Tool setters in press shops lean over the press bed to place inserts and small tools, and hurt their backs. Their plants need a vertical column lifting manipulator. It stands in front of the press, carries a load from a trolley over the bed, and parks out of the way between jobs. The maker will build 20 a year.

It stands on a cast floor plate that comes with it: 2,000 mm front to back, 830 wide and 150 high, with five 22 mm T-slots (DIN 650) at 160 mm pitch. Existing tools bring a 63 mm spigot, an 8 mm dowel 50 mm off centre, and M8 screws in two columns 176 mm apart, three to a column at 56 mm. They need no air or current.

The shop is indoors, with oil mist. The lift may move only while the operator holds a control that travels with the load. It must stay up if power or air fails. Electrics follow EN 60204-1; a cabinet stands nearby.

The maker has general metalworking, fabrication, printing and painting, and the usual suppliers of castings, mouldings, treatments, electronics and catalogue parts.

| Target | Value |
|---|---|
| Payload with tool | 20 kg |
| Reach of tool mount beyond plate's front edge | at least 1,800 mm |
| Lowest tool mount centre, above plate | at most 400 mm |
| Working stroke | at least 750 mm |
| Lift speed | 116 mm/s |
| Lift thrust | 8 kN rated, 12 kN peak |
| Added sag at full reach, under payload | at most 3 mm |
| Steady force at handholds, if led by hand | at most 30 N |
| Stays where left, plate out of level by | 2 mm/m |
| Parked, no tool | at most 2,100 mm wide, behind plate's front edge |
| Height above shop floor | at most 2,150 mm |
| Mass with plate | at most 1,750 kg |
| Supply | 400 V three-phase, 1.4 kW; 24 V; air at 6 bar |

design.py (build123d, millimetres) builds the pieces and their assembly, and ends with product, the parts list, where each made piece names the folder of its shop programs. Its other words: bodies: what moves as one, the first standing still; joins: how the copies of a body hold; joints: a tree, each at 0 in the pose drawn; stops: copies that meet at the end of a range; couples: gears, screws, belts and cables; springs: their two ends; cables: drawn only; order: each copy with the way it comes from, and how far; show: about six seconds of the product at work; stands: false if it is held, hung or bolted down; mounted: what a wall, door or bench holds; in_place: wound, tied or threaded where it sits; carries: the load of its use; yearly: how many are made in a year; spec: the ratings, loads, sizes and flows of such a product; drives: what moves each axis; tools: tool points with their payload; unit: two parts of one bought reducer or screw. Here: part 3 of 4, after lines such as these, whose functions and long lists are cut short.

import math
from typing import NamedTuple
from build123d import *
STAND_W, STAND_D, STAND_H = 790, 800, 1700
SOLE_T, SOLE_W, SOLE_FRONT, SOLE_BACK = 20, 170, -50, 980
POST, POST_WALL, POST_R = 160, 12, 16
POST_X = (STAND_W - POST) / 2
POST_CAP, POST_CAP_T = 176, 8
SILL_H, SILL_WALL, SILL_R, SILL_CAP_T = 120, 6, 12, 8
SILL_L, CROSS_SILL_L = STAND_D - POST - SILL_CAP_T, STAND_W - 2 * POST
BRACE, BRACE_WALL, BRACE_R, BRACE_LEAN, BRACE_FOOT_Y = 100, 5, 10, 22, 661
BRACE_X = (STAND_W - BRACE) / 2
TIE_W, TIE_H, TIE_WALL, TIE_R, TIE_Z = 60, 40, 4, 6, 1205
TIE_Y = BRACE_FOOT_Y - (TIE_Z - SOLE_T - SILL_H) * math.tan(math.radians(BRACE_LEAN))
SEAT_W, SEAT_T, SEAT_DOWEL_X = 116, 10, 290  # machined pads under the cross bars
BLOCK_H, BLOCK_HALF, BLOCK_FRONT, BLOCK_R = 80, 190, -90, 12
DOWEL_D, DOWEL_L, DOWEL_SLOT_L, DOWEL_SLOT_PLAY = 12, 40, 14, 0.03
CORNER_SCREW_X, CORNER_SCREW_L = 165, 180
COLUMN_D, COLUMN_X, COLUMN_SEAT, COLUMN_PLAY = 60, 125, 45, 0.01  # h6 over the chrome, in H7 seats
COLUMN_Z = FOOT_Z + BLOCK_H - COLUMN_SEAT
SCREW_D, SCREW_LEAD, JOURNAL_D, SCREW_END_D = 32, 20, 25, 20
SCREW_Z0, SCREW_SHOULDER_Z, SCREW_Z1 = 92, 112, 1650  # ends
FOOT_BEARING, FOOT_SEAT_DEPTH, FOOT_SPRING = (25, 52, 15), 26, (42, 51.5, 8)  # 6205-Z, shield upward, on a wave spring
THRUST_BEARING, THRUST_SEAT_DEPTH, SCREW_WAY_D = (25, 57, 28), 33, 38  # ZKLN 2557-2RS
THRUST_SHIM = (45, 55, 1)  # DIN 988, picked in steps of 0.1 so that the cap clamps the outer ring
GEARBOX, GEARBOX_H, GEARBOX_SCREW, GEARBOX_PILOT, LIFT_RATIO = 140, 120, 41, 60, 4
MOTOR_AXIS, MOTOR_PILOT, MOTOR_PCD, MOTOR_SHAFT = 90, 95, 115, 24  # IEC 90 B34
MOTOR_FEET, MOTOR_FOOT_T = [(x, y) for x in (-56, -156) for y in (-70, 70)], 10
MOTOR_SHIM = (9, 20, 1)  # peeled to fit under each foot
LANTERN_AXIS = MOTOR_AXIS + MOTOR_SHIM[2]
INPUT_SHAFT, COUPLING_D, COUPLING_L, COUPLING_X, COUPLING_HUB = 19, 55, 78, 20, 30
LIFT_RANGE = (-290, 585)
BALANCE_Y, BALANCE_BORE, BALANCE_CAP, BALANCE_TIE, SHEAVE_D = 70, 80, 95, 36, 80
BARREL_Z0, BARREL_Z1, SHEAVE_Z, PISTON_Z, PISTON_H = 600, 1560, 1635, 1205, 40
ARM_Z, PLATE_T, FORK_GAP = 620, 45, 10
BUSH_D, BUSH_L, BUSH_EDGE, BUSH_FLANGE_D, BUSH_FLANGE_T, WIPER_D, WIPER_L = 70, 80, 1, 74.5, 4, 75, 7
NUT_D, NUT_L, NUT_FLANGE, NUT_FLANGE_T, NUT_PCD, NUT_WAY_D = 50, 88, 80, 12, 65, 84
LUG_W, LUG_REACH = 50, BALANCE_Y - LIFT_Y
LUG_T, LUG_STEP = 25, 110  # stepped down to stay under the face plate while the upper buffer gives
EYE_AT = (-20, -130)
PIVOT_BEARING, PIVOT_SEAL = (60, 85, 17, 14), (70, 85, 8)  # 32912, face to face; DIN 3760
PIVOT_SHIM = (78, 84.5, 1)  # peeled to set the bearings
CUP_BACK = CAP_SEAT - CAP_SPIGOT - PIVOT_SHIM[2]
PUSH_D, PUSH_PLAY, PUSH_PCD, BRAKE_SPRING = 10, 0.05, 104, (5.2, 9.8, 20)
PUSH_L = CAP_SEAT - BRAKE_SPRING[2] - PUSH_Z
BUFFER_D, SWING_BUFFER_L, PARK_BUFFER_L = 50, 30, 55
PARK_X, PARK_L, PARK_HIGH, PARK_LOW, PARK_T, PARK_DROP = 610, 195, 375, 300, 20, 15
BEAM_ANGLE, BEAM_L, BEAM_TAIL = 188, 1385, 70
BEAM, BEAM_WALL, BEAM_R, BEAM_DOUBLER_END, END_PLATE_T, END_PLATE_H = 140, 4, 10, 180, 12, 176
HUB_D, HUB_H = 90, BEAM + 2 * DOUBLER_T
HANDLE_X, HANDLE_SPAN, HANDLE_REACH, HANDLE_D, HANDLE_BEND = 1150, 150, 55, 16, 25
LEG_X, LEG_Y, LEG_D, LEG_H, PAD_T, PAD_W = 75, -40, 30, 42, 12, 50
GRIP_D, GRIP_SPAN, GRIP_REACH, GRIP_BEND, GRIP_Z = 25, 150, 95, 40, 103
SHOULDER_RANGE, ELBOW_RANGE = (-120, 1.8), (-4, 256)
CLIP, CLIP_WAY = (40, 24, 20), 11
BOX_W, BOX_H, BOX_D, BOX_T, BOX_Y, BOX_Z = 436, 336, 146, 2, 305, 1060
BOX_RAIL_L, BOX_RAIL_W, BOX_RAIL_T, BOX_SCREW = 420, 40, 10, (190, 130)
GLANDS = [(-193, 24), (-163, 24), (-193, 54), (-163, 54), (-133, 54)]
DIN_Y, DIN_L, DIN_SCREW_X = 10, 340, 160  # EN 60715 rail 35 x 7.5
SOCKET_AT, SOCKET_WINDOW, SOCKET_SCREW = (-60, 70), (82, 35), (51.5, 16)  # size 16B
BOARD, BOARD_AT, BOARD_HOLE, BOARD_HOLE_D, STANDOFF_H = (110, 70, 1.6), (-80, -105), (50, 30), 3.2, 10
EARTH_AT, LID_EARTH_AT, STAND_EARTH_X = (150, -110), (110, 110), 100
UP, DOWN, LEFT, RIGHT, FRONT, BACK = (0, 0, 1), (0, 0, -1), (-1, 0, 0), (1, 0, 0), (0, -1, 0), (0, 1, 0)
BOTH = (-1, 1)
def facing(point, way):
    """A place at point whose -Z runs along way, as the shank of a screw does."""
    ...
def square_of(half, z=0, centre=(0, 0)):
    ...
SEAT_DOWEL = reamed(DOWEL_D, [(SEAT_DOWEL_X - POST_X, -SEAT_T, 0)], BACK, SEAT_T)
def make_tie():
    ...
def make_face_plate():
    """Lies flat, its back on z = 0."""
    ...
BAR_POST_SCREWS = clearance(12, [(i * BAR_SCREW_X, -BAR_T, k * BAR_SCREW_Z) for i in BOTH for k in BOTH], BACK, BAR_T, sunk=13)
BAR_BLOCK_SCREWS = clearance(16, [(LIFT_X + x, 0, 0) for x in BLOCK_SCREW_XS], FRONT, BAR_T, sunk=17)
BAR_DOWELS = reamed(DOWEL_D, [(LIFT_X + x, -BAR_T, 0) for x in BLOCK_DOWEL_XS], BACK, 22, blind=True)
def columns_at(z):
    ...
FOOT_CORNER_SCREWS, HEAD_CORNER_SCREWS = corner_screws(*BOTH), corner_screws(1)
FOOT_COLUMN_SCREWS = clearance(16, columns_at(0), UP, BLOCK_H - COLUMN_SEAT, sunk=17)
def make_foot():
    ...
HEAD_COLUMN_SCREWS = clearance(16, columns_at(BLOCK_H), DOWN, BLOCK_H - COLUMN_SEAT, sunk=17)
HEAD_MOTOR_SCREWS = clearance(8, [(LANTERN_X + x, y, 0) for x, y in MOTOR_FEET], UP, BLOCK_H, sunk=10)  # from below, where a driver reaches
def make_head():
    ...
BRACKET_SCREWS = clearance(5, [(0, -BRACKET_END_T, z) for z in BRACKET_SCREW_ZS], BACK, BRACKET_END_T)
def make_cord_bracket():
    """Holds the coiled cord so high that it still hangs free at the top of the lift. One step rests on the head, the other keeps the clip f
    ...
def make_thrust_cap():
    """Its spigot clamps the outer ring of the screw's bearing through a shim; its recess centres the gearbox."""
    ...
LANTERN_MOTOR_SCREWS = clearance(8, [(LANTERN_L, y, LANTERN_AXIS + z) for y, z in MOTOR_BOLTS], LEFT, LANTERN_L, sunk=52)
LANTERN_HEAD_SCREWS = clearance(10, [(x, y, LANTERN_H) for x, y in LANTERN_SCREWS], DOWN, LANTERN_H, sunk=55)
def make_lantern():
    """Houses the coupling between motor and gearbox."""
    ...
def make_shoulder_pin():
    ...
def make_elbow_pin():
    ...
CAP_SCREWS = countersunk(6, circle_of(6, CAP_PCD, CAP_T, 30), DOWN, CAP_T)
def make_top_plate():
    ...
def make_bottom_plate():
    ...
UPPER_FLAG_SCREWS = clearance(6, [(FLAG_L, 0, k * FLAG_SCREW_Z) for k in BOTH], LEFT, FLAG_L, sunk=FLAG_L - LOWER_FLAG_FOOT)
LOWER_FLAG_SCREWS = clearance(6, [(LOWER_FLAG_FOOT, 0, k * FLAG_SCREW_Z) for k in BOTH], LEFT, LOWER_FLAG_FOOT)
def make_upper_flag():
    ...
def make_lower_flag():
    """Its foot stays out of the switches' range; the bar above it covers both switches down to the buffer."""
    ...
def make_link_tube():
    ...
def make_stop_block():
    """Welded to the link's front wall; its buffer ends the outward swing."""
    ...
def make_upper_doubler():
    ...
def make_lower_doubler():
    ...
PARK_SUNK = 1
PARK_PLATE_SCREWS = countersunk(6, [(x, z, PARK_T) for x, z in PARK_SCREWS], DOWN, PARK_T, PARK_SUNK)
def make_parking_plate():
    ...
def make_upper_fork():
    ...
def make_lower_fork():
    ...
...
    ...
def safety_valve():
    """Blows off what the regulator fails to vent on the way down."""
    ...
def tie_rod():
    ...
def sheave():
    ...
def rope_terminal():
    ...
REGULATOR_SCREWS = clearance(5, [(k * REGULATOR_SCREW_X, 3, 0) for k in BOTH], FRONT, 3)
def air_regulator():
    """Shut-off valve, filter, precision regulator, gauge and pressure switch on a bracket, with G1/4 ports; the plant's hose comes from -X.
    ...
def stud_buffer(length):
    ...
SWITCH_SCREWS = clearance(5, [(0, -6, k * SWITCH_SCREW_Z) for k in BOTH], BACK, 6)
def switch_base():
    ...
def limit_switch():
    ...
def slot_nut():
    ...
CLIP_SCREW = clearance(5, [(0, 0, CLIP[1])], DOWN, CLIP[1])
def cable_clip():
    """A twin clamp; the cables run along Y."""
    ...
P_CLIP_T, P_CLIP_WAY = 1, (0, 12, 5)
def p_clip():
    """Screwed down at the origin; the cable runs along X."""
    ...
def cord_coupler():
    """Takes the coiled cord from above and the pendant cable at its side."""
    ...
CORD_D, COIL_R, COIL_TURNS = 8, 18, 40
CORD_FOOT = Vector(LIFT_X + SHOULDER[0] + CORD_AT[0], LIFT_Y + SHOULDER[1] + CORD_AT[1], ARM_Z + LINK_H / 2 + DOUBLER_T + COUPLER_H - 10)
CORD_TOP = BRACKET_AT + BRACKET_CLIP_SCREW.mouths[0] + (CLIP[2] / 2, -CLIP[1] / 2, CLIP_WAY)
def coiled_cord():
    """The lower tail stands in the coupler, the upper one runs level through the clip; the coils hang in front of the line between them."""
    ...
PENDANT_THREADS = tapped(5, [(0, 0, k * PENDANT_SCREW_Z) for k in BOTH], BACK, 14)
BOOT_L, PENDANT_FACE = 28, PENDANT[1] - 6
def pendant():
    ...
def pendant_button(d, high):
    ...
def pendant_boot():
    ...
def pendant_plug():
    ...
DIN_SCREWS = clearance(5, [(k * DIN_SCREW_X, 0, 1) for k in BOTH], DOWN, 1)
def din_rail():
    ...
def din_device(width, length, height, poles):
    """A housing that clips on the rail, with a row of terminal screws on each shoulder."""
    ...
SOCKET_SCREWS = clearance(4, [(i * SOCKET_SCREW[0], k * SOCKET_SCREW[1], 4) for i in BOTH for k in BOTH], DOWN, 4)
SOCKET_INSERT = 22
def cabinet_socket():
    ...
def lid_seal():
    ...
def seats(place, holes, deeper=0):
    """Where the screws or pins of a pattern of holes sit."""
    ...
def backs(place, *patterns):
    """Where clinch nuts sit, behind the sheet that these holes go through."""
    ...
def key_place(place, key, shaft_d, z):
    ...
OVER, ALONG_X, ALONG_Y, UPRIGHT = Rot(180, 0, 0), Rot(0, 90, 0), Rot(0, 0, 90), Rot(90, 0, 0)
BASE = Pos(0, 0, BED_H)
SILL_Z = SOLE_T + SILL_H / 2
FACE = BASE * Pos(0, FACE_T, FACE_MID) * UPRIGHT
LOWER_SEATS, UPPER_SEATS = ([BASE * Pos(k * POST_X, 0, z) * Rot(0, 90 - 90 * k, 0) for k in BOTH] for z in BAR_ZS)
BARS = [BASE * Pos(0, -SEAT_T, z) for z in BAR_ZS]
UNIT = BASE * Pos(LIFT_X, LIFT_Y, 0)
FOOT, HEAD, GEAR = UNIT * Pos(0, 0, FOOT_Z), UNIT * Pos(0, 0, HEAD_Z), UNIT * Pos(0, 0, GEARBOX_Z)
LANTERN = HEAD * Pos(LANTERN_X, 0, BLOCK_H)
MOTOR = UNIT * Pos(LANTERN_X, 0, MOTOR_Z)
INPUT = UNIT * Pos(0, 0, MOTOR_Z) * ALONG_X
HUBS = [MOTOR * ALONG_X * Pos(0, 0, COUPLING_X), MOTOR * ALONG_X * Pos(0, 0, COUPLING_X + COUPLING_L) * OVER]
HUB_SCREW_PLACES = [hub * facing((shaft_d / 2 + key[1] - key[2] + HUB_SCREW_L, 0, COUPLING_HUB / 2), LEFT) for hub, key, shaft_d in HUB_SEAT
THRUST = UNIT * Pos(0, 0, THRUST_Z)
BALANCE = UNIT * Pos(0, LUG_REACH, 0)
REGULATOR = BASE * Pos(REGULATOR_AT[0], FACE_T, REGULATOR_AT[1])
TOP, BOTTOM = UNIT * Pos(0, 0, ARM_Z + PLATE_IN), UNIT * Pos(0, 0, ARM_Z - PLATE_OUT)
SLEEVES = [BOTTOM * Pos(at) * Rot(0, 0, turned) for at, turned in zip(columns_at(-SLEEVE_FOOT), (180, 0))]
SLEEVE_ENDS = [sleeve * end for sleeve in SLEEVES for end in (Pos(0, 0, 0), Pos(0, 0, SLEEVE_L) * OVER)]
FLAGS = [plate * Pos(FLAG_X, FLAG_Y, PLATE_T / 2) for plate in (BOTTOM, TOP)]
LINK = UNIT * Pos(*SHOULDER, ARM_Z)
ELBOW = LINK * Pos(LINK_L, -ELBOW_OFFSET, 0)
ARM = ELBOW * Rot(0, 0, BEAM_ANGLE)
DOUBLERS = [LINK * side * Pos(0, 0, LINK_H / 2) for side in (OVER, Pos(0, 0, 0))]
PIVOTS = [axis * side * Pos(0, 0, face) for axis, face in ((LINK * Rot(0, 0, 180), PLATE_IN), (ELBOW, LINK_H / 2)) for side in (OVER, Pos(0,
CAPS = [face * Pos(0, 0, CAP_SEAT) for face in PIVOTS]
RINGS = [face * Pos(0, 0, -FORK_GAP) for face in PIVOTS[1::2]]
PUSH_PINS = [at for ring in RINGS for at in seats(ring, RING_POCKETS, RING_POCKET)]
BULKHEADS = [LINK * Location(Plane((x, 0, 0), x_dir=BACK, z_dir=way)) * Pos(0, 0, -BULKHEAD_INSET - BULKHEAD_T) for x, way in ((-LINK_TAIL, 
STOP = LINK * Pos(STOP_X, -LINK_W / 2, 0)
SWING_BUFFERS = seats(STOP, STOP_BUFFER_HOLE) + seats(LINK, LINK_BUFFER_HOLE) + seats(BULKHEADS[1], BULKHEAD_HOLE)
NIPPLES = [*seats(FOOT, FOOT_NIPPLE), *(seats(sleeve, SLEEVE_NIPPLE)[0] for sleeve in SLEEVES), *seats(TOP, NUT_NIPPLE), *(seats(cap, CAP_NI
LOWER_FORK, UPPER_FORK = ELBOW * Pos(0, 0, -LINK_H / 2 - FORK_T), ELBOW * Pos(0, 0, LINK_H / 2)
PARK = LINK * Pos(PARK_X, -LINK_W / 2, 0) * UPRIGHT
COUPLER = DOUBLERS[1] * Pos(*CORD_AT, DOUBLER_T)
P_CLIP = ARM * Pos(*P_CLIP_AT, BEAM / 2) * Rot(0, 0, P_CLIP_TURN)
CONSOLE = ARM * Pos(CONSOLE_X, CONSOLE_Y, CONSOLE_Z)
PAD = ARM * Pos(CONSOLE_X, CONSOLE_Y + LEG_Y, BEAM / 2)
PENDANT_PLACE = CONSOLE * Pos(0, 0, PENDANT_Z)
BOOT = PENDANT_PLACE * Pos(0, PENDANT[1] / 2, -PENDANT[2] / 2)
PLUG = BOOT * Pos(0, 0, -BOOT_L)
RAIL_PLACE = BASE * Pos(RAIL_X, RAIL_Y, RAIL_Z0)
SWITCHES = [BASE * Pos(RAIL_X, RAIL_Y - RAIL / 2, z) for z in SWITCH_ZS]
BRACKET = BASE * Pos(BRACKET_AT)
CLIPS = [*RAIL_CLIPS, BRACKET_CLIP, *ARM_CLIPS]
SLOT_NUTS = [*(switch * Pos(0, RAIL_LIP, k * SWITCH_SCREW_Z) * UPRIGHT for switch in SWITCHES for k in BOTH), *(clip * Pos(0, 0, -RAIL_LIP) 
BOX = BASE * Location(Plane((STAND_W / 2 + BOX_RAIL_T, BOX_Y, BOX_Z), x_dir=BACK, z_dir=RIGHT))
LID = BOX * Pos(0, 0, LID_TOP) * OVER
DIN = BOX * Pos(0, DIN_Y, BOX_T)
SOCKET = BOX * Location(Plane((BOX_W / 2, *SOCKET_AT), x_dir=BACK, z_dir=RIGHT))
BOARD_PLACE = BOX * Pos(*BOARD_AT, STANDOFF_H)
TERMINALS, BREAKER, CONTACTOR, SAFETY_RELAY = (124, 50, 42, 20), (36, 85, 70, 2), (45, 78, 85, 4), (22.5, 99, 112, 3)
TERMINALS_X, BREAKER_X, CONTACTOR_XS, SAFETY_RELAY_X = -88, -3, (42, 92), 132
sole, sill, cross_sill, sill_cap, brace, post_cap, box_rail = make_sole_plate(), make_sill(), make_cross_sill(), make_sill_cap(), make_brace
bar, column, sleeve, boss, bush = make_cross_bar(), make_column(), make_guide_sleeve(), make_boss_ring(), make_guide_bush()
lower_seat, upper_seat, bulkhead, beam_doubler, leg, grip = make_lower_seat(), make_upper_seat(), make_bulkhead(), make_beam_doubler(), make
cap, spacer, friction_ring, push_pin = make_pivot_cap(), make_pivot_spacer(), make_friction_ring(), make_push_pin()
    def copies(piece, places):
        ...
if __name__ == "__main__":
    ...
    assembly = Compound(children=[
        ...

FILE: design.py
        *copies(lower_seat, LOWER_SEATS),  # Lower seat
        *copies(upper_seat, UPPER_SEATS),  # Upper seat
        *copies(plain_pin(DOWEL_D, DOWEL_L, 1.2), [seats(place, SEAT_DOWEL, SEAT_T + POST_WALL)[0] for place in LOWER_SEATS]),  # Seat dowel
        *copies(post_cap, [BASE * Pos(k * POST_X, POST / 2, STAND_H - POST_CAP_T) for k in BOTH]),  # Post cap
        *copies(sill, [BASE * Pos(k * POST_X, POST + SILL_L / 2, SILL_Z) * ALONG_Y for k in BOTH]),  # Sill
        *copies(cross_sill, [BASE * Pos(0, y, SILL_Z) for y in (POST / 2, POST / 2 + SILL_L)]),  # Cross sill
        *copies(sill_cap, [BASE * Pos(k * POST_X, STAND_D, SILL_Z) * UPRIGHT for k in BOTH]),  # Sill cap
        *copies(brace, [BASE * Pos(k * BRACE_X, BRACE_FOOT_Y, SOLE_T + SILL_H) * Rot(BRACE_LEAN, 0, 0) for k in BOTH]),  # Brace
        BASE * Pos(0, TIE_Y, TIE_Z) * make_tie(),  # Tie-1
        FACE * make_face_plate(),  # Face plate-1
        *copies(box_rail, [BOX * Pos(0, k * BOX_SCREW[1], 0) for k in BOTH]),  # Box rail
        *copies(bar, BARS),  # Cross bar
        *copies(cap_screw(12, 40), [at for place in BARS for at in seats(place, BAR_POST_SCREWS)]),  # Post screw
        *copies(cap_screw(16, 40), [at for place in BARS for at in seats(place, BAR_BLOCK_SCREWS)]),  # Block screw
        *copies(plain_pin(DOWEL_D, DOWEL_L, 1.2), [at for place in BARS for at in seats(place, BAR_DOWELS, DOWEL_L / 2)]),  # Block dowel
        *copies(cap_screw(12, CORNER_SCREW_L), seats(FOOT, FOOT_CORNER_SCREWS) + seats(HEAD, HEAD_CORNER_SCREWS)),  # Corner screw
        FOOT * make_foot(),  # Foot-1
        HEAD * make_head(),  # Head-1
        *copies(column, [UNIT * Pos(at) for at in columns_at(COLUMN_Z)]),  # Column
        *copies(cap_screw(16, 45), seats(FOOT, FOOT_COLUMN_SCREWS) + seats(HEAD, HEAD_COLUMN_SCREWS)),  # Column screw
        UNIT * ball_screw(),  # Ball screw-1
        TOP * ball_nut(),  # Ball nut-1
        TOP * catch_nut(),  # Catch nut-1
        *copies(cap_screw(8, 35), seats(TOP, CATCH_SCREWS)),  # Ball nut screw
        UNIT * Pos(0, 0, SCREW_SHOULDER_Z - FOOT_BEARING[2]) * ball_race_inner(FOOT_BEARING),  # Foot bearing inner ring-1
        UNIT * Pos(0, 0, SCREW_SHOULDER_Z - FOOT_BEARING[2]) * ball_race_outer(FOOT_BEARING),  # Foot bearing outer ring-1
        FOOT * Pos(0, 0, BLOCK_H - FOOT_SEAT_DEPTH) * plain_ring(*FOOT_SPRING),  # Wave spring-1
        UNIT * Pos(0, 0, CIRCLIP_Z) * circlip(),  # Circlip-1
        THRUST * thrust_ring(THRUST_BEARING[0] / 2),  # Thrust bearing inner ring-1
        THRUST * thrust_ring(THRUST_BEARING[1] / 2),  # Thrust bearing outer ring-1
        UNIT * Pos(0, 0, LOCKNUT_Z) * plain_ring(*THRUST_SHIM),  # Thrust shim-1
        UNIT * Pos(0, 0, LOCKNUT_Z) * locknut(JOURNAL_D, 38, 12, 32),  # Screw locknut-1
        HEAD * Pos(0, 0, BLOCK_H) * make_thrust_cap(),  # Thrust cap-1
        key_place(UNIT, SCREW_KEY, SCREW_END_D, SCREW_KEY_Z) * parallel_key(SCREW_KEY, SCREW_KEY_L),  # Screw key-1
        GEAR * lift_gearbox(),  # Lift gearbox-1
        GEAR * lift_gearbox_output(),  # Lift gearbox output-1
        INPUT * lift_gearbox_input(),  # Lift gearbox input-1
        *copies(cap_screw(8, 160), seats(GEAR, GEARBOX_SCREWS)),  # Lift gearbox screw
        key_place(INPUT, INPUT_KEY, INPUT_SHAFT, INPUT_END + 15) * parallel_key(INPUT_KEY, COUPLING_KEY_L),  # Input key-1
        HUBS[0] * coupling_hub(MOTOR_KEY, MOTOR_SHAFT, 0),  # Motor hub-1
        HUBS[0] * Pos(0, 0, COUPLING_HUB) * coupling_spider(),  # Coupling spider-1
        HUBS[1] * coupling_hub(INPUT_KEY, INPUT_SHAFT, 45),  # Gearbox hub-1
        *copies(set_screw(5, HUB_SCREW_L), HUB_SCREW_PLACES),  # Hub set screw
        key_place(MOTOR * ALONG_X, MOTOR_KEY, MOTOR_SHAFT, 35) * parallel_key(MOTOR_KEY, COUPLING_KEY_L),  # Motor key-1
        LANTERN * make_lantern(),  # Lantern-1
        *copies(cap_screw(10, 110), seats(LANTERN, LANTERN_HEAD_SCREWS)),  # Lantern screw
        MOTOR * lift_motor(),  # Lift motor-1
        MOTOR * ALONG_X * lift_rotor(),  # Lift rotor-1
        MOTOR * ALONG_X * Pos(0, 0, MOTOR_BACK) * disc_brake(130, BRAKE_L, 96, 25),  # Lift brake-1
        MOTOR * ALONG_X * Pos(0, 0, MOTOR_BACK - BRAKE_L - ENCODER_L) * plain_ring(25.2, 58, ENCODER_L),  # Lift encoder-1
        MOTOR * fan_cowl(),  # Fan cowl-1
        *copies(cap_screw(8, 100), seats(LANTERN, LANTERN_MOTOR_SCREWS)),  # Motor flange screw
        *copies(cap_screw(8, 90), seats(HEAD, HEAD_MOTOR_SCREWS)),  # Motor foot bolt
        *copies(nut(8, 13, 6.8), seats(MOTOR, MOTOR_FOOT_SCREWS)),  # Motor foot nut
        *copies(plain_ring(*MOTOR_SHIM), [MOTOR * Pos(x, y, -LANTERN_AXIS) for x, y in MOTOR_FEET]),  # Motor shim
        BALANCE * balance_cylinder(),  # Balance cylinder-1
        *copies(tie_rod(), [BALANCE * Pos(at) for at in square_of(BALANCE_TIE, 0, (SHEAVE_D, 0))]),  # Tie rod
        BALANCE * Pos(SHEAVE_D, 0, PISTON_Z) * plain_pin(BALANCE_BORE - 0.1, PISTON_H, 2),  # Balance piston-1
        BALANCE * Pos(SHEAVE_D / 2, 0, SHEAVE_Z) * UPRIGHT * sheave(),  # Balance sheave-1
        *copies(cap_screw(10, 110), seats(BALANCE, BALANCE_HEAD_SCREWS)),  # Cylinder screw
        seats(BALANCE, VALVE_PORT)[0] * safety_valve(),  # Safety valve-1
        TOP * Pos(0, LUG_REACH, LUG_T) * rope_terminal(),  # Rope terminal-1
        TOP * Pos(0, LUG_REACH, 0) * OVER * nylon_nut(10, 16, 8.4, 3),  # Rope nut-1
        REGULATOR * air_regulator(),  # Air regulator-1
        *copies(cap_screw(5, 12), seats(REGULATOR, REGULATOR_SCREWS)),  # Regulator screw
        TOP * make_top_plate(),  # Top plate-1
        BOTTOM * make_bottom_plate(),  # Bottom plate-1
        *copies(sleeve, SLEEVES),  # Guide sleeve
        *copies(boss, [TOP * Pos(at) for at in columns_at(PLATE_T)]),  # Boss ring
        *copies(bush, [end * Pos(0, 0, WIPER_L) for end in SLEEVE_ENDS]),  # Guide bush
        *copies(plain_ring(COLUMN_D, WIPER_D + 0.2, WIPER_L), SLEEVE_ENDS),  # Wiper
        TOP * Pos(0, 0, NUT_L) * upper_buffer(),  # Upper buffer-1
        BOTTOM * lower_buffer(),  # Lower buffer-1
        TOP * Pos(*EYE_AT, PLATE_T) * Rot(0, 0, 30) * eye_bolt(),  # Lifting eye-1
        FLAGS[0] * make_lower_flag(),  # Lower flag-1

        FLAGS[1] * make_upper_flag(),  # Upper flag-1
        *copies(cap_screw(6, 20), seats(FLAGS[0], LOWER_FLAG_SCREWS) + seats(FLAGS[1], UPPER_FLAG_SCREWS)),  # Flag screw
        LINK * make_shoulder_pin(),  # Shoulder pin-1
        ARM * make_elbow_pin(),  # Elbow pin-1
        *copies(spacer, [face * Pos(0, 0, -FORK_GAP) for face in PIVOTS[::2]]),  # Pivot spacer
        *copies(shaft_seal(), PIVOTS),  # Pivot seal
        *copies(bearing_cone(PIVOT_BEARING), [face * Pos(0, 0, CUP_BACK) * OVER for face in PIVOTS]),  # Pivot cone
        *copies(bearing_cup(PIVOT_BEARING), [face * Pos(0, 0, CUP_BACK) * OVER for face in PIVOTS]),  # Pivot cup
        *copies(plain_ring(*PIVOT_SHIM), [face * Pos(0, 0, CUP_BACK) for face in PIVOTS]),  # Pivot shim
        *copies(cap, CAPS),  # Pivot cap
        *copies(countersunk_screw(6, 20), [at for place in CAPS for at in seats(place, CAP_SCREWS)]),  # Pivot cap screw
        *copies(grease_nipple(), NIPPLES),  # Grease nipple
        *copies(friction_ring, RINGS),  # Friction ring
        *copies(push_pin, PUSH_PINS),  # Push pin
        *copies(plain_ring(*BRAKE_SPRING), [pin * Pos(0, 0, PUSH_L) for pin in PUSH_PINS]),  # Brake spring
        LINK * make_link_tube(),  # Link tube-1
        *copies(bulkhead, BULKHEADS),  # Bulkhead
        DOUBLERS[0] * make_lower_doubler(),  # Lower doubler-1
        DOUBLERS[1] * make_upper_doubler(),  # Upper doubler-1
        LOWER_FORK * make_lower_fork(),  # Lower fork-1
        UPPER_FORK * make_upper_fork(),  # Upper fork-1
        STOP * make_stop_block(),  # Stop block-1
        *copies(stud_buffer(SWING_BUFFER_L), SWING_BUFFERS),  # Swing buffer
        PARK * make_parking_plate(),  # Parking plate-1
        *copies(countersunk_screw(6, 25), seats(PARK, PARK_PLATE_SCREWS, PARK_SUNK)),  # Parking plate screw
        PARK * Pos(0, 0, PARK_T) * stud_buffer(PARK_BUFFER_L),  # Parking buffer-1
        ARM * make_beam_tube(),  # Beam tube-1
        *copies(beam_doubler, [ARM * Pos(0, 0, z) for z in (-HUB_H / 2, BEAM / 2)]),  # Beam doubler
        ARM * make_beam_hub(),  # Beam hub-1
        ARM * Location(Plane((-BEAM_TAIL, 0, 0), x_dir=BACK, z_dir=RIGHT)) * make_end_plate(),  # End plate-1
        ARM * Location(Plane((BEAM_X1, 0, 0), x_dir=BACK, z_dir=RIGHT)) * make_tool_flange(),  # Tool flange-1
        ARM * Pos(HANDLE_X, BEAM / 2, 0) * Rot(-90, 0, 0) * make_handle(),  # Handle-1
        *copies(cap_screw(8, 16), [ARM * facing((x, BEAM / 2 - BEAM_WALL, 0), BACK) for x in HANDLE_XS]),  # Handle screw
        *copies(blind_grommet(), seats(ARM, BEAM_DRIVER_HOLES)),  # Blind grommet
        PAD * make_console_pad(),  # Console pad-1
        *copies(leg, [PAD * Pos(at) for at in PAD_THREADS.mouths]),  # Console leg
        CONSOLE * make_console(),  # Console-1
        *copies(grip, [CONSOLE * Location(Plane((k * LEG_X, 0, GRIP_Z), x_dir=UP, z_dir=BACK)) for k in BOTH]),  # Grip
        *copies(cap_screw(10, 60), seats(CONSOLE, CONSOLE_LEG_SCREWS)),  # Console screw
        PENDANT_PLACE * pendant(),  # Pendant-1
        PENDANT_PLACE * facing((0, PENDANT_FACE, 32), FRONT) * pendant_button(36, 20),  # Stop button-1
        *copies(pendant_button(22, 10), [PENDANT_PLACE * facing((0, PENDANT_FACE, z), FRONT) for z in (1, -24)]),  # Jog button
        BOOT * pendant_boot(),  # Pendant boot-1
        PLUG * pendant_plug(),  # Pendant plug-1
        *copies(cap_screw(5, 20), seats(CONSOLE, CONSOLE_PENDANT_SCREWS)),  # Pendant screw
        P_CLIP * p_clip(),  # P-clip-1
        P_CLIP * Pos(0, 0, P_CLIP_T) * button_screw(4, 8),  # P-clip screw-1
        COUPLER * cord_coupler(),  # Cord coupler-1
        BASE * Pos(CORD_FOOT) * coiled_cord(),  # Coiled cord-1
        BRACKET * make_cord_bracket(),  # Cord bracket-1
        *copies(cap_screw(5, 20), seats(BRACKET, BRACKET_SCREWS)),  # Bracket screw
        RAIL_PLACE * make_switch_rail(),  # Switch rail-1
        *copies(cap_screw(6, 50), seats(RAIL_PLACE, RAIL_SCREWS)),  # Rail screw
        *copies(slot_nut(), SLOT_NUTS),  # Slot nut
        *copies(switch_base(), SWITCHES),  # Switch base
        *copies(limit_switch(), SWITCHES),  # Limit switch
        *copies(cap_screw(5, 16), [at for place in SWITCHES for at in seats(place, SWITCH_SCREWS)]),  # Switch screw
        *copies(cable_clip(), CLIPS),  # Cable clip
        *copies(cap_screw(5, 35), [at for place in CLIPS for at in seats(place, CLIP_SCREW)]),  # Clip screw
        BOX * make_box(),  # Box-1
        *copies(cap_screw(6, 10), seats(BOX, BOX_RAIL_SCREWS)),  # Box screw
        LID * make_box_lid(),  # Box lid-1
        LID * Pos(0, 0, BOX_T) * lid_seal(),  # Lid seal-1
        *copies(button_screw(4, 8), [at for holes in LID_SCREWS for at in seats(LID, holes)]),  # Lid screw
        *copies(clinch_nut(4), backs(BOX, BOX_SOCKET_NUTS, *BOX_LID_NUTS)),  # Box nut
        *copies(gland(), seats(BOX, BOX_GLANDS) + seats(BOX, BOX_REAR_GLAND)),  # Gland
        *copies(nut(16, 20, 5), seats(BOX, BOX_GLANDS, BOX_T + 5) + seats(BOX, BOX_REAR_GLAND, BOX_T + 5)),  # Gland nut
        DIN * din_rail(),  # DIN rail-1
        *copies(plain_pin(5, 12, 0.3), [BOX * Pos(at) for at in BOX_DIN_STUDS.mouths]),  # DIN rail stud
        *copies(nut(5, 8, 4.7), seats(DIN, DIN_SCREWS)),  # DIN rail nut
        DIN * Pos(TERMINALS_X, 0, 0) * din_device(*TERMINALS),  # Terminal strip-1
        DIN * Pos(BREAKER_X, 0, 0) * din_device(*BREAKER),  # Circuit breaker-1
        *copies(din_device(*CONTACTOR), [DIN * Pos(x, 0, 0) for x in CONTACTOR_XS]),  # Contactor
        DIN * Pos(SAFETY_RELAY_X, 0, 0) * din_device(*SAFETY_RELAY),  # Safety relay-1
        SOCKET * cabinet_socket(),  # Cabinet socket-1
        *copies(button_screw(4, 10), seats(SOCKET, SOCKET_SCREWS)),  # Socket screw
        *copies(plain_ring(3, 4.2, STANDOFF_H), [BOX * Pos(at) for at in BOX_STANDOFFS.mouths]),  # Standoff
        BOARD_PLACE * make_interface_board(),  # Interface board-1
        *copies(cap_screw(3, 6), [BOARD_PLACE * Pos(*at, BOARD[2]) for at in BOARD_HOLES]),  # Board screw
        *copies(plain_pin(5, 12, 0.3), [BOX * Pos(*EARTH_AT, 0), LID * Pos(*LID_EARTH_AT, 0)]),  # Earth stud
        *copies(nut(5, 8, 4.7), [BOX * Pos(*EARTH_AT, BOX_T), LID * Pos(*LID_EARTH_AT, BOX_T)]),  # Earth nut
        *copies(cap_screw(6, 10), seats(BOX, BOX_STAND_EARTH)),  # Earth screw
    ])


# ---------------------------------------------------------------- product
RED, BLUE, YELLOW, BLACK = "#a82a24 paint", "#3526a8 paint", "#f2d21f paint", "#1c1c1e paint"
S235, CRMO, SHEET = "mild steel S235", "alloy steel 42CrMo4", "steel DC01"
LIFT_MOTOR = "brake motor IEC 90S B34, 400 V 1.1 kW 1400 rpm, with 16 N m spring brake 24 V and multi-turn encoder"
LIFT_GEARBOX = "bevel gearbox 140, 4:1, hollow output 20 mm"
BALL_SCREW = "ball screw 32 x 20 with flanged nut and bronze catch nut for 40 kN with 0.5 mm of play, flanges drilled together, ends machined"
CYLINDER = "cable balance cylinder 80 x 900, single acting, 10 bar"
PENDANT_NAME, SWITCH_NAME = "push-button pendant 24 V with keyed plug: stop, and hold-to-run up and down", "inductive limit switch 24 V PNP, normally closed, 8 mm, on its base"
THRUST_NAME = "double-row axial angular contact ball bearing ZKLN 2557-2RS, 25 x 57 x 28, sealed and greased for life"
AIR_UNIT = "air service unit G1/4, 10 bar: lockable shut-off valve, filter, precision regulator that vents 500 l/min, gauge and pressure switch 24 V"


def made(name, material, finish, **more):
    return {name: {"folder": name.lower().replace(" ", "_"), "material": material, "finish": finish, **more}}


def bought(name, what, finish, material, grams, **more):
    return {name: {"bought": what, "finish": finish, "material": material, "grams": grams, **more}}


def standard(what, *names):
    return {name: {"bought": what} for name in names}


def thread(male, d, pitch, z0, z1):
    return [{"male": male, "d": d, "pitch": pitch, "from": [0, 0, z0], "to": [0, 0, z1]}]


def threads_of(*patterns):
    return [{"male": False, "d": holes.d, "pitch": holes.pitch, "from": list(mouth), "to": list(Vector(mouth) + Vector(holes.way) * holes.depth)}
            for holes in patterns for mouth in holes.mouths]


def key_of(name, key, length):
    return bought(name, f"parallel key DIN 6885 A {key[0]} x {key[1]} x {length}", "steel", "steel", round(key[0] * key[1] * length * 0.0075))


def some(name, count, first=1):
    return [f"{name}-{k}" for k in range(first, first + count)]


def one(*names):
    return [f"{name}-1" for name in names]


def joined(how, firsts, seconds):
    """Joins copies pair by pair, or each of them to the one that stands second."""
    return [[a, b, how] for a, b in zip(firsts, seconds if len(seconds) > 1 else seconds * len(firsts))]


def at(place, point=(0, 0, 0)):
    return [round(v, 2) for v in (place * Pos(point)).position]


def toward(place, way):
    return [round(v, 4) for v in ((place * Pos(way)).position - place.position).normalized()]


def put(names, way=UP, travel=200):
    return {"put": [names] if isinstance(names, str) else names, "from": list(way), "travel": travel}


def put_by(names, *moves):
    return {"put": [names] if isinstance(names, str) else names, "path": [list(move) for move in moves]}


def hinge(name, on, moves, place, axis=UP, **more):
    return {"name": name, "type": "hinge", "on": on, "moves": moves, "at": at(place), "axis": list(axis), **more}


def run(body, place, *stations):
    """Stations (point, direction) of a cable on one body."""
    return [[body, at(place, point), toward(place, way)] for point, way in stations]


def through_clip(body, clip, side, way):
    return run(body, clip, *[((side * CLIP_WAY, k * way * CLIP[2] / 2, CLIP[1] / 2), (0, way, 0)) for k in BOTH])


def pivot_side(number, way):
    """The steps that fit one bearing of a pivot from outside; the brake's pins and springs go in under an upper cap."""
    first = 3 * (number // 2) - 2
    inside = [put(some("Push pin", 3, first), UP, 60), put(some("Brake spring", 3, first), UP, 50)] if way == UP else [put(f"Pivot spacer-{(number + 1) // 2}", DOWN, 70)]
    return [*inside, put([f"Pivot cone-{number}", f"Pivot cup-{number}"], way, 50), put(f"Pivot shim-{number}", way, 30), put(f"Pivot cap-{number}", way, 30),
            put([*some("Pivot cap screw", 6, 6 * number - 5), f"Grease nipple-{number + 4}"], way, 40)]


def pivot_outer(number):
    """What stands still at the shoulder (1) or the elbow (2)."""
    pair = 2 * number - 1
    return [*(copy for name in ("Pivot seal", "Pivot cup", "Pivot shim", "Pivot cap") for copy in some(name, 2, pair)), *some("Pivot cap screw", 12, 12 * number - 11),
            *some("Grease nipple", 2, pair + 4), f"Friction ring-{number}", *some("Push pin", 3, 3 * number - 2), *some("Brake spring", 3, 3 * number - 2)]


def into_box(gland_number, terminal_x):
    """Down through a gland to the terminal strip."""
    x, z = GLANDS[gland_number]
    return run("frame", BOX, ((x, BOX_H / 2 + 30, z), FRONT), ((x, BOX_H / 2 - 15, z), FRONT), ((terminal_x, DIN_Y + TERMINALS[1] / 2, z / 2 + 7), FRONT))


def cable(d, finish, *runs):
    return {"d": d, "finish": finish, "through": [station for part in runs for station in part]}


def terminal(x, device, side, z=30):
    """Where a lead meets the upper (1) or lower (-1) terminals of a device on the DIN rail."""
    return (x, DIN_Y + side * device[1] / 2, z)


def jumper(d, start, end, side, finish="black plastic"):
    """A lead that loops from one device to another, above or below them."""
    top = DIN_Y + side * (max(abs(start[1] - DIN_Y), abs(end[1] - DIN_Y)) + 28)
    middle = ((start[0] + end[0]) / 2, top, (start[2] + end[2]) / 2)
    return cable(d, finish, run("frame", BOX, (start, (0, side, 0)), (middle, (end[0] - start[0], 0, 0)), (end, (0, -side, 0))))


def from_socket(d, offset, *stations, finish="black plastic"):
    start = (BOX_W / 2 - SOCKET_INSERT, SOCKET_AT[0] + offset[0], SOCKET_AT[1] + offset[1])
    return cable(d, finish, run("frame", BOX, (start, LEFT), *stations))


def on_board(x, y):
    return (BOARD_AT[0] + x, BOARD_AT[1] + y, STANDOFF_H + BOARD[2] + 3)


GREY = "#c9cac6 plastic"
BEAM_FRONT, BEAM_OUT = toward(ARM, BACK), toward(ARM, RIGHT)
BEAM_REAR = [-v for v in BEAM_FRONT]
MOTOR_PARTS = one("Lift motor", "Lift rotor", "Lift brake", "Lift encoder", "Fan cowl")
STAND_STEPS = [
    put(one("Left post", "Right post")), put([*some("Lower seat", 2), *some("Upper seat", 2)], FRONT, 30), put(some("Sole plate", 2), DOWN, 30),
    put(some("Sill", 2)), put("Cross sill-1", FRONT, 250), put("Cross sill-2"), put(some("Sill cap", 2), BACK),
    put(some("Brace", 2), (0, 1, 1)), put("Tie-1", BACK, 300), put("Face plate-1", FRONT), put(some("Post cap", 2)), put(some("Box rail", 2), RIGHT),
    put(some("Seat dowel", 2), FRONT, 40)]
CARRIAGE_STEPS = [
    put("Bottom plate-1"), put(some("Guide sleeve", 2), UP, 100), put("Top plate-1", UP, 120), put(some("Boss ring", 2), UP, 60),
    put(["Guide bush-1", "Guide bush-3"], DOWN, 100), put(["Guide bush-2", "Guide bush-4"], UP, 100),
    put(["Wiper-1", "Wiper-3"], DOWN, 20), put(["Wiper-2", "Wiper-4"], UP, 20),
    put("Pivot seal-1", DOWN, 60), put("Pivot seal-2", UP, 60),
    put(one("Ball screw", "Ball nut", "Catch nut"), DOWN, 1300), put([*some("Ball nut screw", 6), "Grease nipple-4"], DOWN, 40),
    put("Upper buffer-1", UP, 900), put("Lower buffer-1", DOWN, 400),
    put(one("Foot bearing inner ring", "Foot bearing outer ring"), DOWN, 40), put("Circlip-1", DOWN, 20),
    put("Lifting eye-1", UP, 40), put(one("Lower flag", "Upper flag"), RIGHT, 30), put(some("Flag screw", 4), RIGHT, 50),
    put("Grease nipple-2", LEFT, 30), put("Grease nipple-3", RIGHT, 30)]
FOOT_STEPS = [
    put("Foot-1"), put("Grease nipple-1", FRONT, 30), put("Wave spring-1", UP, 40),
    put(some("Block dowel", 2), BACK, 50), put("Cross bar-1", BACK, 50), put(some("Block screw", 4), BACK, 70), put(some("Corner screw", 4), FRONT, 200)]
# Built from the head down: the thrust bearing is pressed on while the screw's lower end is still free to stand on the anvil
LIFT_STEPS = [
    put("Head-1"),
    put(some("Block dowel", 2, 3), BACK, 50), put("Cross bar-2", BACK, 50), put(some("Block screw", 4, 5), BACK, 70), put(some("Corner screw", 2, 5), FRONT, 200),
    put(some("Column", 2), DOWN, 80), put(some("Column screw", 2, 3), UP, 80),
    {"group": "carriage", "steps": CARRIAGE_STEPS}, put("@carriage", DOWN, 1600),
    put(one("Thrust bearing inner ring", "Thrust bearing outer ring"), UP, 170), put("Thrust shim-1", UP, 140), put("Screw locknut-1", UP, 140),
    {"group": "foot", "steps": FOOT_STEPS}, put("@foot", DOWN, 80), put(some("Column screw", 2), DOWN, 80),
    put("Thrust cap-1", UP, 140), put("Screw key-1", RIGHT, 100),
    put(one("Lift gearbox", "Lift gearbox output", "Lift gearbox input"), UP, 110), put(some("Lift gearbox screw", 4), UP, 180), put("Input key-1", DOWN, 20),
    {"group": "gearbox hub", "steps": [put("Gearbox hub-1"), put("Hub set screw-2", DOWN, 30), put("Coupling spider-1", LEFT, 30)]}, put("@gearbox hub", LEFT, 60),
    {"group": "lift motor", "steps": [put(MOTOR_PARTS), put("Motor key-1", DOWN, 40), put("Motor hub-1", RIGHT, 50), put("Hub set screw-1", DOWN, 30),
                                      put("Lantern-1", RIGHT, 120), put(some("Motor flange screw", 4), RIGHT, 170)]},
    put("@lift motor", LEFT, 350), put(some("Lantern screw", 4), UP, 190),
    put(["Motor shim-1", "Motor shim-3"], FRONT, 110), put(["Motor shim-2", "Motor shim-4"], BACK, 70),
    put(some("Motor foot bolt", 4), DOWN, 110),
    put_by(["Motor foot nut-1", "Motor foot nut-3"], (0, 0, 12), (0, -100, 0)), put_by(["Motor foot nut-2", "Motor foot nut-4"], (0, 0, 12), (0, 60, 0))]
LINK_STEPS = [
    put("Link tube-1"), put("Bulkhead-1", LEFT, 30), put("Bulkhead-2", RIGHT, 30), put("Stop block-1", FRONT, 30),
    put(one("Upper doubler", "Upper fork"), UP, 50), put(one("Lower doubler", "Lower fork"), DOWN, 50),
    put("Pivot seal-3", DOWN, 50), put("Pivot seal-4", UP, 50), put("Swing buffer-1", LEFT, 40), put("Swing buffer-2", BACK, 30), put("Swing buffer-3", RIGHT, 70),
    put("Parking plate-1", FRONT, 40), put(some("Parking plate screw", 4), FRONT, 40), put("Parking buffer-1", FRONT, 50),
    put(one("Cord coupler", "Friction ring"), UP, 30)]
BEAM_STEPS = [
    put("Beam tube-1"), put("Beam doubler-1", DOWN, 40), put(["Beam doubler-2", "Console pad-1"], UP, 40), put("Beam hub-1", UP, 200),
    put("End plate-1", [-v for v in BEAM_OUT], 40), put("Tool flange-1", BEAM_OUT, 40),
    put("Handle-1", BEAM_FRONT, 40), put(some("Handle screw", 2), BEAM_REAR, 170), put(some("Blind grommet", 2), BEAM_REAR, 20), put(some("Console leg", 2), UP, 40),
    {"group": "console", "steps": [put("Console-1"), put(some("Grip", 2), BEAM_FRONT, 40),
                                   put([*one("Pendant", "Stop button", "Pendant boot", "Pendant plug"), *some("Jog button", 2)], BEAM_FRONT, 130),
                                   put(some("Pendant screw", 2), BEAM_REAR, 80)]},
    put("@console", UP, 60), put(some("Console screw", 2), UP, 280), put(["P-clip-1", "Friction ring-2"], UP, 20), put("P-clip screw-1", UP, 20)]
RAIL_STEPS = [put("Switch rail-1"), put(some("Rail screw", 2), FRONT, 80),
              put(["Slot nut-5", "Slot nut-6", "Slot nut-3", "Slot nut-4", "Slot nut-1", "Slot nut-2", *some("Slot nut", 3, 7)], UP, 1400)]
BOX_STEPS = [
    put("Box-1"), put([*some("Standoff", 4), *some("DIN rail stud", 2), "Earth stud-1"], LEFT, 20), put("Earth nut-1", RIGHT, 160),
    put(some("Box nut", 4), FRONT, 15), put(some("Box nut", 2, 5), UP, 15), put(some("Box nut", 2, 7), DOWN, 15),
    put(some("Gland", 5), UP, 20), put_by(some("Gland nut", 5), (0, 0, -15), (160, 0, 0)), put("Gland-6", LEFT, 20), put("Gland nut-6", RIGHT, 160),
    put("Cabinet socket-1", BACK, 40), put(some("Socket screw", 4), BACK, 50),
    {"group": "rail devices", "steps": [put("DIN rail-1"), put([*one("Terminal strip", "Circuit breaker", "Safety relay"), *some("Contactor", 2)], FRONT, 340)]},
    put("@rail devices", RIGHT, 160), put(some("DIN rail nut", 2), RIGHT, 160), put("Interface board-1", RIGHT, 160), put(some("Board screw", 4), RIGHT, 160)]

product = {
    "name": "Column lifting manipulator",
    "yearly": 20,
    "pieces": {
        **made("Sole plate", S235, RED), **made("Left post", S235, RED), **made("Right post", S235, RED), **made("Post cap", S235, RED),
        **made("Sill", S235, RED), **made("Cross sill", S235, RED), **made("Sill cap", S235, RED), **made("Brace", S235, RED),
        **made("Tie", S235, RED), **made("Face plate", S235, RED), **made("Box rail", S235, RED), **made("Lower seat", S235, RED), **made("Upper seat", S235, RED),
        **made("Cross bar", S235, BLACK), **made("Foot", S235, BLUE), **made("Head", S235, BLUE), **made("Column", "hardened shaft steel", "chrome"),
        **made("Thrust cap", "steel C45", "blackened steel"), **made("Lantern", "aluminium 6061-T6", BLUE),
        **made("Top plate", S235, YELLOW), **made("Bottom plate", S235, YELLOW), **made("Guide sleeve", S235, YELLOW), **made("Boss ring", S235, YELLOW),
        **made("Guide bush", "phosphor bronze", "bronze"), **made("Upper flag", S235, "#b08d4a paint"), **made("Lower flag", S235, "#b08d4a paint"),
        **made("Shoulder pin", CRMO, "steel"), **made("Elbow pin", CRMO, "steel"), **made("Pivot spacer", "steel C45", "blackened steel"),
        **made("Pivot cap", "steel C45", "blackened steel"), **made("Friction ring", "phenolic laminate", "#5a2212 plastic"), **made("Push pin", "steel C45", "blackened steel"),
        **made("Link tube", S235, YELLOW), **made("Bulkhead", S235, YELLOW), **made("Upper doubler", S235, YELLOW), **made("Lower doubler", S235, YELLOW),
        **made("Upper fork", S235, YELLOW), **made("Lower fork", S235, YELLOW), **made("Stop block", S235, YELLOW), **made("Parking plate", S235, BLUE),
        **made("Beam tube", S235, YELLOW), **made("Beam doubler", S235, YELLOW), **made("Beam hub", S235, YELLOW), **made("End plate", S235, YELLOW),
        **made("Tool flange", S235, YELLOW), **made("Handle", S235, BLACK), **made("Console pad", S235, YELLOW), **made("Console leg", "steel C45", "blackened steel"),
        **made("Console", S235, BLUE), **made("Grip", S235, BLUE),
        **made("Switch rail", "aluminium 6063-T6", "aluminium"), **made("Box", SHEET, BLUE), **made("Box lid", SHEET, BLUE), **made("Interface board", "FR4", "green plastic"),
        **made("Cord bracket", S235, BLUE),

        **bought("Floor plate", "T-slot floor plate 2000 x 830 x 150", "#34362e paint", "cast iron", 670000),
        **bought("T-bolt", "T-slot bolt DIN 787 M20 x 22 x 80", "blackened steel", "steel", 320, threads=thread(True, 20, 2.5, 25, 80)),
        **bought("T-bolt washer", "clamping washer DIN 6340 for M20", "blackened steel", "steel", 75),
        **bought("T-bolt nut", "clamping nut DIN 6330 M20", "blackened steel", "steel", 110, threads=thread(False, 20, 2.5, 0, 30)),
        **bought("Ball screw", BALL_SCREW, "#4a4a44 paint", "steel", 9000, threads=thread(True, JOURNAL_D, 1.5, LOCKNUT_Z - 0.5, LOCKNUT_Z + 15)),
        **bought("Ball nut", BALL_SCREW, "copper", "steel", 1200, threads=threads_of(NUT_NIPPLE)),
        **bought("Catch nut", BALL_SCREW, "bronze", "phosphor bronze", 530),
        **bought("Foot bearing inner ring", "ball bearing 6205-Z", "steel", "steel", 65), **bought("Foot bearing outer ring", "ball bearing 6205-Z", "steel", "steel", 65),
        **bought("Wave spring", "bearing preload wave spring 52 x 42, free height 12, 150 N at 8", "steel", "spring steel", 9),
        **bought("Circlip", "circlip DIN 471 25 x 1.2", "blackened steel", "spring steel", 2, flexible=True),
        **bought("Thrust bearing inner ring", THRUST_NAME, "steel", "steel", 120), **bought("Thrust bearing outer ring", THRUST_NAME, "steel", "steel", 220),
        **bought("Screw locknut", "precision locknut M25 x 1.5 with locking screws", "blackened steel", "steel", 55, threads=thread(False, JOURNAL_D, 1.5, 0, 12)),
        **bought("Thrust shim", "shim ring DIN 988 45 x 55 x 1", "steel", "steel", 6),
        **bought("Pivot shim", "laminated shim ring 78 x 84.5, peeled in layers of 0.05 from 1.5 to about 1", "steel", "steel", 7),
        **bought("Motor shim", "laminated shim washer 9 x 20, peeled in layers of 0.05 from 1.5 to about 1", "steel", "stainless steel", 2),
        **bought("Lift gearbox", LIFT_GEARBOX, BLUE, "cast iron", 11000), **bought("Lift gearbox output", LIFT_GEARBOX, "steel", "steel", 1200),
        **bought("Lift gearbox input", LIFT_GEARBOX, "steel", "steel", 300),
        **bought("Motor hub", "jaw coupling hub size 24, bore 24 with keyway", "aluminium", "aluminium", 180, threads=threads_of(hub_thread(MOTOR_SHAFT))),
        **bought("Gearbox hub", "jaw coupling hub size 24, bore 19 with keyway", "aluminium", "aluminium", 195, threads=threads_of(hub_thread(INPUT_SHAFT))),
        **bought("Coupling spider", "jaw coupling spider size 24, 98 Shore A", "red plastic", "TPU", 20),
        **bought("Lift motor", LIFT_MOTOR, "#33475c paint", "aluminium", 12500, threads=threads_of(MOTOR_FLANGE_THREADS)),
        **bought("Lift rotor", LIFT_MOTOR, "steel", "steel", 6000), **bought("Lift brake", LIFT_MOTOR, "blackened steel", "steel", 3000),
        **bought("Lift encoder", LIFT_MOTOR, "aluminium", "aluminium", 300), **bought("Fan cowl", LIFT_MOTOR, "#4d6680 paint", "steel", 1200),
        **bought("Balance cylinder", CYLINDER, "#2a2622 paint", "aluminium", 7500, threads=threads_of(TIE_THREADS, VALVE_PORT)),
        **bought("Safety valve", "safety valve G1/4, set to 7 bar, 1400 l/min", "brass", "brass", 60, threads=thread(True, VALVE_PORT.d, VALVE_PORT.pitch, 0, -9)),
        **bought("Tie rod", CYLINDER, "brass", "steel", 620, threads=thread(True, 10, 1.5, BARREL_Z1 + 12, BARREL_Z1 - 5)),
        **bought("Balance piston", CYLINDER, "aluminium", "aluminium", 500), **bought("Balance sheave", CYLINDER, "steel", "steel", 600),
        **bought("Rope terminal", "swaged rope terminal M10 for 5 mm rope", "steel", "steel", 80, threads=thread(True, 10, 1.5, -15, -LUG_T - 14)),
        **bought("Air regulator", AIR_UNIT, "aluminium", "aluminium", 750),
        **bought("Wiper", "rod wiper 60 x 75 x 7", "black rubber", "rubber NBR", 16),
        **bought("Upper buffer", "polyurethane ring buffer 58 x 37", "black rubber", "rubber", 55),
        **bought("Lower buffer", "polyurethane ring buffer 76 x 40", "black rubber", "rubber", 240),
        **bought("Lifting eye", "eye bolt DIN 580 M12", YELLOW, "steel", 170, threads=thread(True, 12, 1.75, 0, -20)),
        **bought("Grease nipple", "grease nipple DIN 71412 M8 x 1", "zinc steel", "steel", 6, threads=thread(True, 8, 1, 0, -6)),
        **bought("Pivot cone", "tapered roller bearing 32912", "steel", "steel", 180), **bought("Pivot cup", "tapered roller bearing 32912", "steel", "steel", 105),
        **bought("Pivot seal", "rotary shaft seal DIN 3760 A 70 x 85 x 8", "black rubber", "rubber NBR", 22),
        **bought("Brake spring", "die compression spring ISO 10243, 10 x 25, extra heavy: free length 25, 37 N/mm", "yellow paint", "spring steel", 6),
        **bought("Swing buffer", "polyurethane buffer 50 x 30 with M8 stud, 40 J", "black rubber", "rubber", 85, threads=thread(True, 8, 1.25, 0, -16)),
        **bought("Blind grommet", "blind grommet 16 for a 4 mm wall", "black rubber", "rubber EPDM", 2),
        **bought("Parking buffer", "rubber buffer 50 x 55 with M8 stud", "black rubber", "rubber", 150, threads=thread(True, 8, 1.25, 0, -16)),
        **bought("Pendant", PENDANT_NAME, "#e9dc62 plastic", "PP", 230, threads=threads_of(PENDANT_THREADS)),
        **bought("Stop button", PENDANT_NAME, "black plastic", "PP", 20), **bought("Jog button", PENDANT_NAME, "black plastic", "PP", 5),
        **bought("Pendant boot", PENDANT_NAME, "black rubber", "rubber", 20), **bought("Pendant plug", PENDANT_NAME, "chrome", "brass", 25),
        **bought("Cord coupler", "right-angle cord coupler, 8 poles, 60 V 2 A, keyed, on a stud M16 x 1.5", "black plastic", "PA6", 40, threads=thread(True, 16, 1.5, 0, -16)),
        **bought("Coiled cord", f"coiled cord 7 x 0.5, polyurethane, {COIL_TURNS * CORD_D} mm closed, extends to four times that", "black rubber", "rubber", 500, flexible=True),
        **bought("P-clip", "cable P-clip for 8 mm, M4", "black plastic", "PA6", 1),
        **bought("Slot nut", "slot nut 10, M5", "zinc steel", "steel", 8, threads=thread(False, 5, 0.8, 3, -4)),
        **bought("Switch base", SWITCH_NAME, "black plastic", "PA6", 30), **bought("Limit switch", SWITCH_NAME, "#dcdcd4 plastic", "PA6", 110),
        **bought("Cable clip", "twin clamp DIN 3015, 8 mm", "#1f3a34 plastic", "PP", 15),
        **bought("Lid seal", "self-adhesive EPDM foam strip 8 x 6", "black foam", "foam", 12),
        **bought("Gland nut", "gland locknut M16 x 1.5", "grey plastic", "PA6", 2, threads=thread(False, 16, 1.5, 0, 5)),
        **bought("DIN rail", "DIN rail EN 60715 35 x 7.5", "zinc steel", "steel", 120),
        **bought("Terminal strip", "20 clip-on terminals 4 mm2, 800 V 32 A, two of them for earth", "grey plastic", "PA6", 200),
        **bought("Circuit breaker", "clip-on circuit breaker 24 V DC C4, two poles", "white plastic", "PA6", 220),
        **bought("Contactor", "clip-on contactor 400 V 9 A, four poles and mirror contact, coil 24 V", "grey plastic", "PA6", 480),
        **bought("Safety relay", "clip-on safety relay 24 V, two channels", "yellow plastic", "PA6", 190),
        **bought("Cabinet socket", "heavy-duty connector 16B, keyed, 500 V 16 A", "#8a8d90 paint", "aluminium", 260),
        **key_of("Screw key", SCREW_KEY, SCREW_KEY_L), **key_of("Input key", INPUT_KEY, COUPLING_KEY_L), **key_of("Motor key", MOTOR_KEY, COUPLING_KEY_L),

        # Screws are of class 8.8, countersunk ones 10.9; all on the lift unit, the carriage and the arm go in with medium thread lock
        **standard("GLAND M16", "Gland"), **standard("CLINCH M4", "Box nut"),
        **standard("ISO7040 M10", "Rope nut"), **standard("ISO4032 M8", "Motor foot nut"), **standard("ISO4032 M5", "Earth nut", "DIN rail nut"),
        **standard("ISO2338 12x40", "Block dowel", "Seat dowel"), **standard("STANDOFF M3x10", "Standoff"), **standard("STUD M5x12", "Earth stud", "DIN rail stud"),
        **standard("ISO4762 M16x45", "Column screw"), **standard("ISO4762 M16x40", "Block screw"),
        **standard("ISO4762 M12x180", "Corner screw"), **standard("ISO4762 M12x40", "Post screw"),
        **standard("ISO4762 M10x110", "Lantern screw", "Cylinder screw"), **standard("ISO4762 M10x60", "Console screw"),
        **standard("ISO4762 M8x160", "Lift gearbox screw"), **standard("ISO4762 M8x100", "Motor flange screw"), **standard("ISO4762 M8x90", "Motor foot bolt"),
        **standard("ISO4762 M8x35", "Ball nut screw"), **standard("ISO4762 M8x16", "Handle screw"),
        **standard("ISO4762 M6x50", "Rail screw"), **standard("ISO4762 M6x20", "Flag screw"), **standard("ISO4762 M6x10", "Box screw", "Earth screw"),
        **standard("ISO10642 M6x25", "Parking plate screw"), **standard("ISO10642 M6x20", "Pivot cap screw"), **standard("ISO4026 M5x10", "Hub set screw"),
        **standard("ISO4762 M5x35", "Clip screw"), **standard("ISO4762 M5x20", "Pendant screw", "Bracket screw"), **standard("ISO4762 M5x16", "Switch screw"),
        **standard("ISO4762 M5x12", "Regulator screw"), **standard("ISO7380 M4x10", "Socket screw"), **standard("ISO7380 M4x8", "Lid screw", "P-clip screw"),
        **standard("ISO4762 M3x6", "Board screw"),
    },
    "bodies": {
        "frame": one("Floor plate"),
        "carriage": [*one("Top plate", "Bottom plate", "Ball nut", "Catch nut", "Upper buffer", "Lower buffer", "Lifting eye", "Rope terminal", "Rope nut", "Upper flag", "Lower flag"),
                     *some("Guide sleeve", 2), *some("Boss ring", 2), *some("Guide bush", 4), *some("Wiper", 4), *some("Ball nut screw", 6), *some("Grease nipple", 3, 2),
                     *some("Flag screw", 4), *pivot_outer(1)],
        "link": [*one("Link tube", "Upper doubler", "Lower doubler", "Upper fork", "Lower fork", "Stop block", "Parking plate", "Parking buffer", "Cord coupler",
                      "Shoulder pin", "Pivot spacer"), *some("Pivot cone", 2), *some("Bulkhead", 2), *some("Swing buffer", 3), *some("Parking plate screw", 4),
                 *some("Cable clip", 4, 5), *some("Clip screw", 4, 5), *pivot_outer(2)],
        "beam": [*one("Beam tube", "Beam hub", "End plate", "Tool flange", "Handle", "Console pad", "Console", "Pendant", "Stop button", "Pendant boot", "Pendant plug",
                      "P-clip", "P-clip screw", "Elbow pin"), "Pivot spacer-2", *some("Pivot cone", 2, 3),
                 *some("Beam doubler", 2), *some("Handle screw", 2), *some("Console leg", 2), *some("Grip", 2), *some("Console screw", 2), *some("Jog button", 2),
                 *some("Pendant screw", 2), *some("Blind grommet", 2)],
        "screw": one("Ball screw", "Foot bearing inner ring", "Thrust bearing inner ring", "Circlip", "Screw locknut", "Screw key", "Lift gearbox output"),
        "lift rotor": [*one("Lift rotor", "Motor key", "Motor hub", "Coupling spider", "Gearbox hub", "Input key", "Lift gearbox input"), *some("Hub set screw", 2)],
        "piston": one("Balance piston"),
        "sheave": one("Balance sheave"),
    },

    # All welds are MAG welds; stand, carriage, link and beam go to a heat treater for stress relief before their seats are faced and bored
    "joins": [
        *joined("weld", one("Left post", "Right post"), some("Sole plate", 2)), *joined("weld", some("Post cap", 2), one("Left post", "Right post")),
        *joined("weld", some("Sill", 2), one("Left post", "Right post")), *joined("weld", some("Sill", 2), some("Sole plate", 2)),
        *joined("weld", some("Sill cap", 2), some("Sill", 2)), *joined("weld", one("Left post", "Right post"), ["Cross sill-1"]),
        *joined("weld", some("Sill", 2), ["Cross sill-2"]),
        *joined("weld", some("Brace", 2), some("Sill", 2)), *joined("weld", some("Brace", 2), one("Left post", "Right post")), *joined("weld", some("Brace", 2), one("Tie")),
        *joined("weld", one("Left post", "Right post"), one("Face plate")), *joined("weld", some("Box rail", 2), one("Right post")),
        *joined("weld", some("Box rail", 2), ["Brace-2"]), *joined("weld", some("Lower seat", 2) + some("Upper seat", 2), 2 * one("Left post", "Right post")),
        *joined("weld", some("Guide sleeve", 2), one("Top plate")), *joined("weld", some("Guide sleeve", 2), one("Bottom plate")),
        *joined("weld", some("Boss ring", 2), some("Guide sleeve", 2)),
        *joined("weld", [*one("Upper doubler", "Lower doubler", "Upper fork", "Lower fork", "Stop block"), *some("Bulkhead", 2)], one("Link tube")),
        *joined("weld", [*some("Beam doubler", 2), *one("End plate", "Tool flange", "Console pad")], one("Beam tube")), *joined("weld", some("Beam doubler", 2), one("Beam hub")),
        *joined("weld", some("Grip", 2), one("Console")),
        *joined("press", some("Block dowel", 4), ["Foot-1", "Foot-1", "Head-1", "Head-1"]), *joined("press", some("Seat dowel", 2), some("Lower seat", 2)),
        *joined("press", some("Guide bush", 4) + some("Wiper", 4), ["Guide sleeve-1", "Guide sleeve-1", "Guide sleeve-2", "Guide sleeve-2"] * 2),
        *joined("press", one("Upper buffer", "Lower buffer"), one("Ball nut", "Bottom plate")),
        *joined("press", one("Foot bearing inner ring", "Thrust bearing inner ring"), one("Ball screw")),
        *joined("press", some("Pivot seal", 4), one("Bottom plate", "Top plate", "Lower fork", "Upper fork")),
        *joined("press", some("Blind grommet", 2), one("Beam tube")),  # grommets are sprung into their holes
        *joined("press", [*some("Standoff", 4), *some("DIN rail stud", 2), *some("Box nut", 8), "Earth stud-1"], one("Box")), *joined("press", ["Earth stud-2"], one("Box lid")),
        *joined("clamp", [*one("Terminal strip", "Circuit breaker", "Safety relay"), *some("Contactor", 2)], one("DIN rail")),
        *joined("glue", one("Lid seal"), one("Box lid")),
    ],
    "joints": [
        {"name": "lift", "type": "slide", "on": "frame", "moves": "carriage", "at": at(UNIT, (COLUMN_X, 0, ARM_Z)), "axis": list(UP), "range": list(LIFT_RANGE)},
        hinge("shoulder", "carriage", "link", LINK, range=list(SHOULDER_RANGE), holds_by=["Friction ring-1", "Upper doubler-1"]),
        hinge("elbow", "link", "beam", ELBOW, range=list(ELBOW_RANGE), holds_by=["Friction ring-2", "Beam doubler-2"]),
        hinge("screw", "frame", "screw", THRUST),
        hinge("lift rotor", "frame", "lift rotor", MOTOR, RIGHT),
        {"name": "piston", "type": "slide", "on": "frame", "moves": "piston", "at": at(BALANCE, (SHEAVE_D, 0, PISTON_Z)), "axis": list(DOWN), "range": list(LIFT_RANGE)},
        hinge("sheave", "frame", "sheave", BALANCE * Pos(SHEAVE_D / 2, 0, SHEAVE_Z), BACK),
    ],
    # The limit switches end the lift before its buffers; the swings end on theirs
    "stops": [
        {"joint": "lift", "at": LIFT_RANGE[0], "between": one("Lower buffer", "Foot")},
        {"joint": "lift", "at": LIFT_RANGE[1], "between": one("Upper buffer", "Head")},
        {"joint": "shoulder", "at": SHOULDER_RANGE[0], "between": ["Swing buffer-1", "Guide sleeve-1"]},
        {"joint": "shoulder", "at": SHOULDER_RANGE[1], "between": ["Swing buffer-2", "Guide sleeve-2"]},
        {"joint": "elbow", "at": ELBOW_RANGE[0], "between": one("Beam tube", "Parking buffer")},
        {"joint": "elbow", "at": ELBOW_RANGE[1], "between": ["Beam tube-1", "Swing buffer-3"]},
    ],
    "couples": [
        {"follows": "screw", "drive": "lift", "ratio": -360 / SCREW_LEAD, "between": one("Ball screw", "Ball nut"), "unit": True},
        {"follows": "lift rotor", "drive": "screw", "ratio": LIFT_RATIO, "between": one("Lift gearbox input", "Lift gearbox output"), "unit": True},
        {"follows": "piston", "drive": "lift", "ratio": 1, "cable": True},
    ],
    # Lift: 7.5 N m x 4 on a 20 mm lead at 85%; the inverter limits the peak. Shoulder and elbow are swung by the handle and the grips
    "drives": [{"joint": "lift", "by": one("Lift motor", "Lift rotor"), "rated": 8000, "peak": 12000, "speed": 116, "brake": True}],
    "tools": [{"on": "Tool flange-1", "at": at(ARM, (BEAM_L, 0, 0)), "payload_kg": 20}],
    "carries": [{"on": ["Tool flange-1"], "newtons": 200}],
    # The coiled cord is the pendant's lead; it pulls itself together, and is all but closed at the top of the lift
    "springs": [{"copy": "Coiled cord-1", "from": ["link", at(BASE, CORD_FOOT)], "to": ["frame", at(BASE, CORD_TOP)]}],
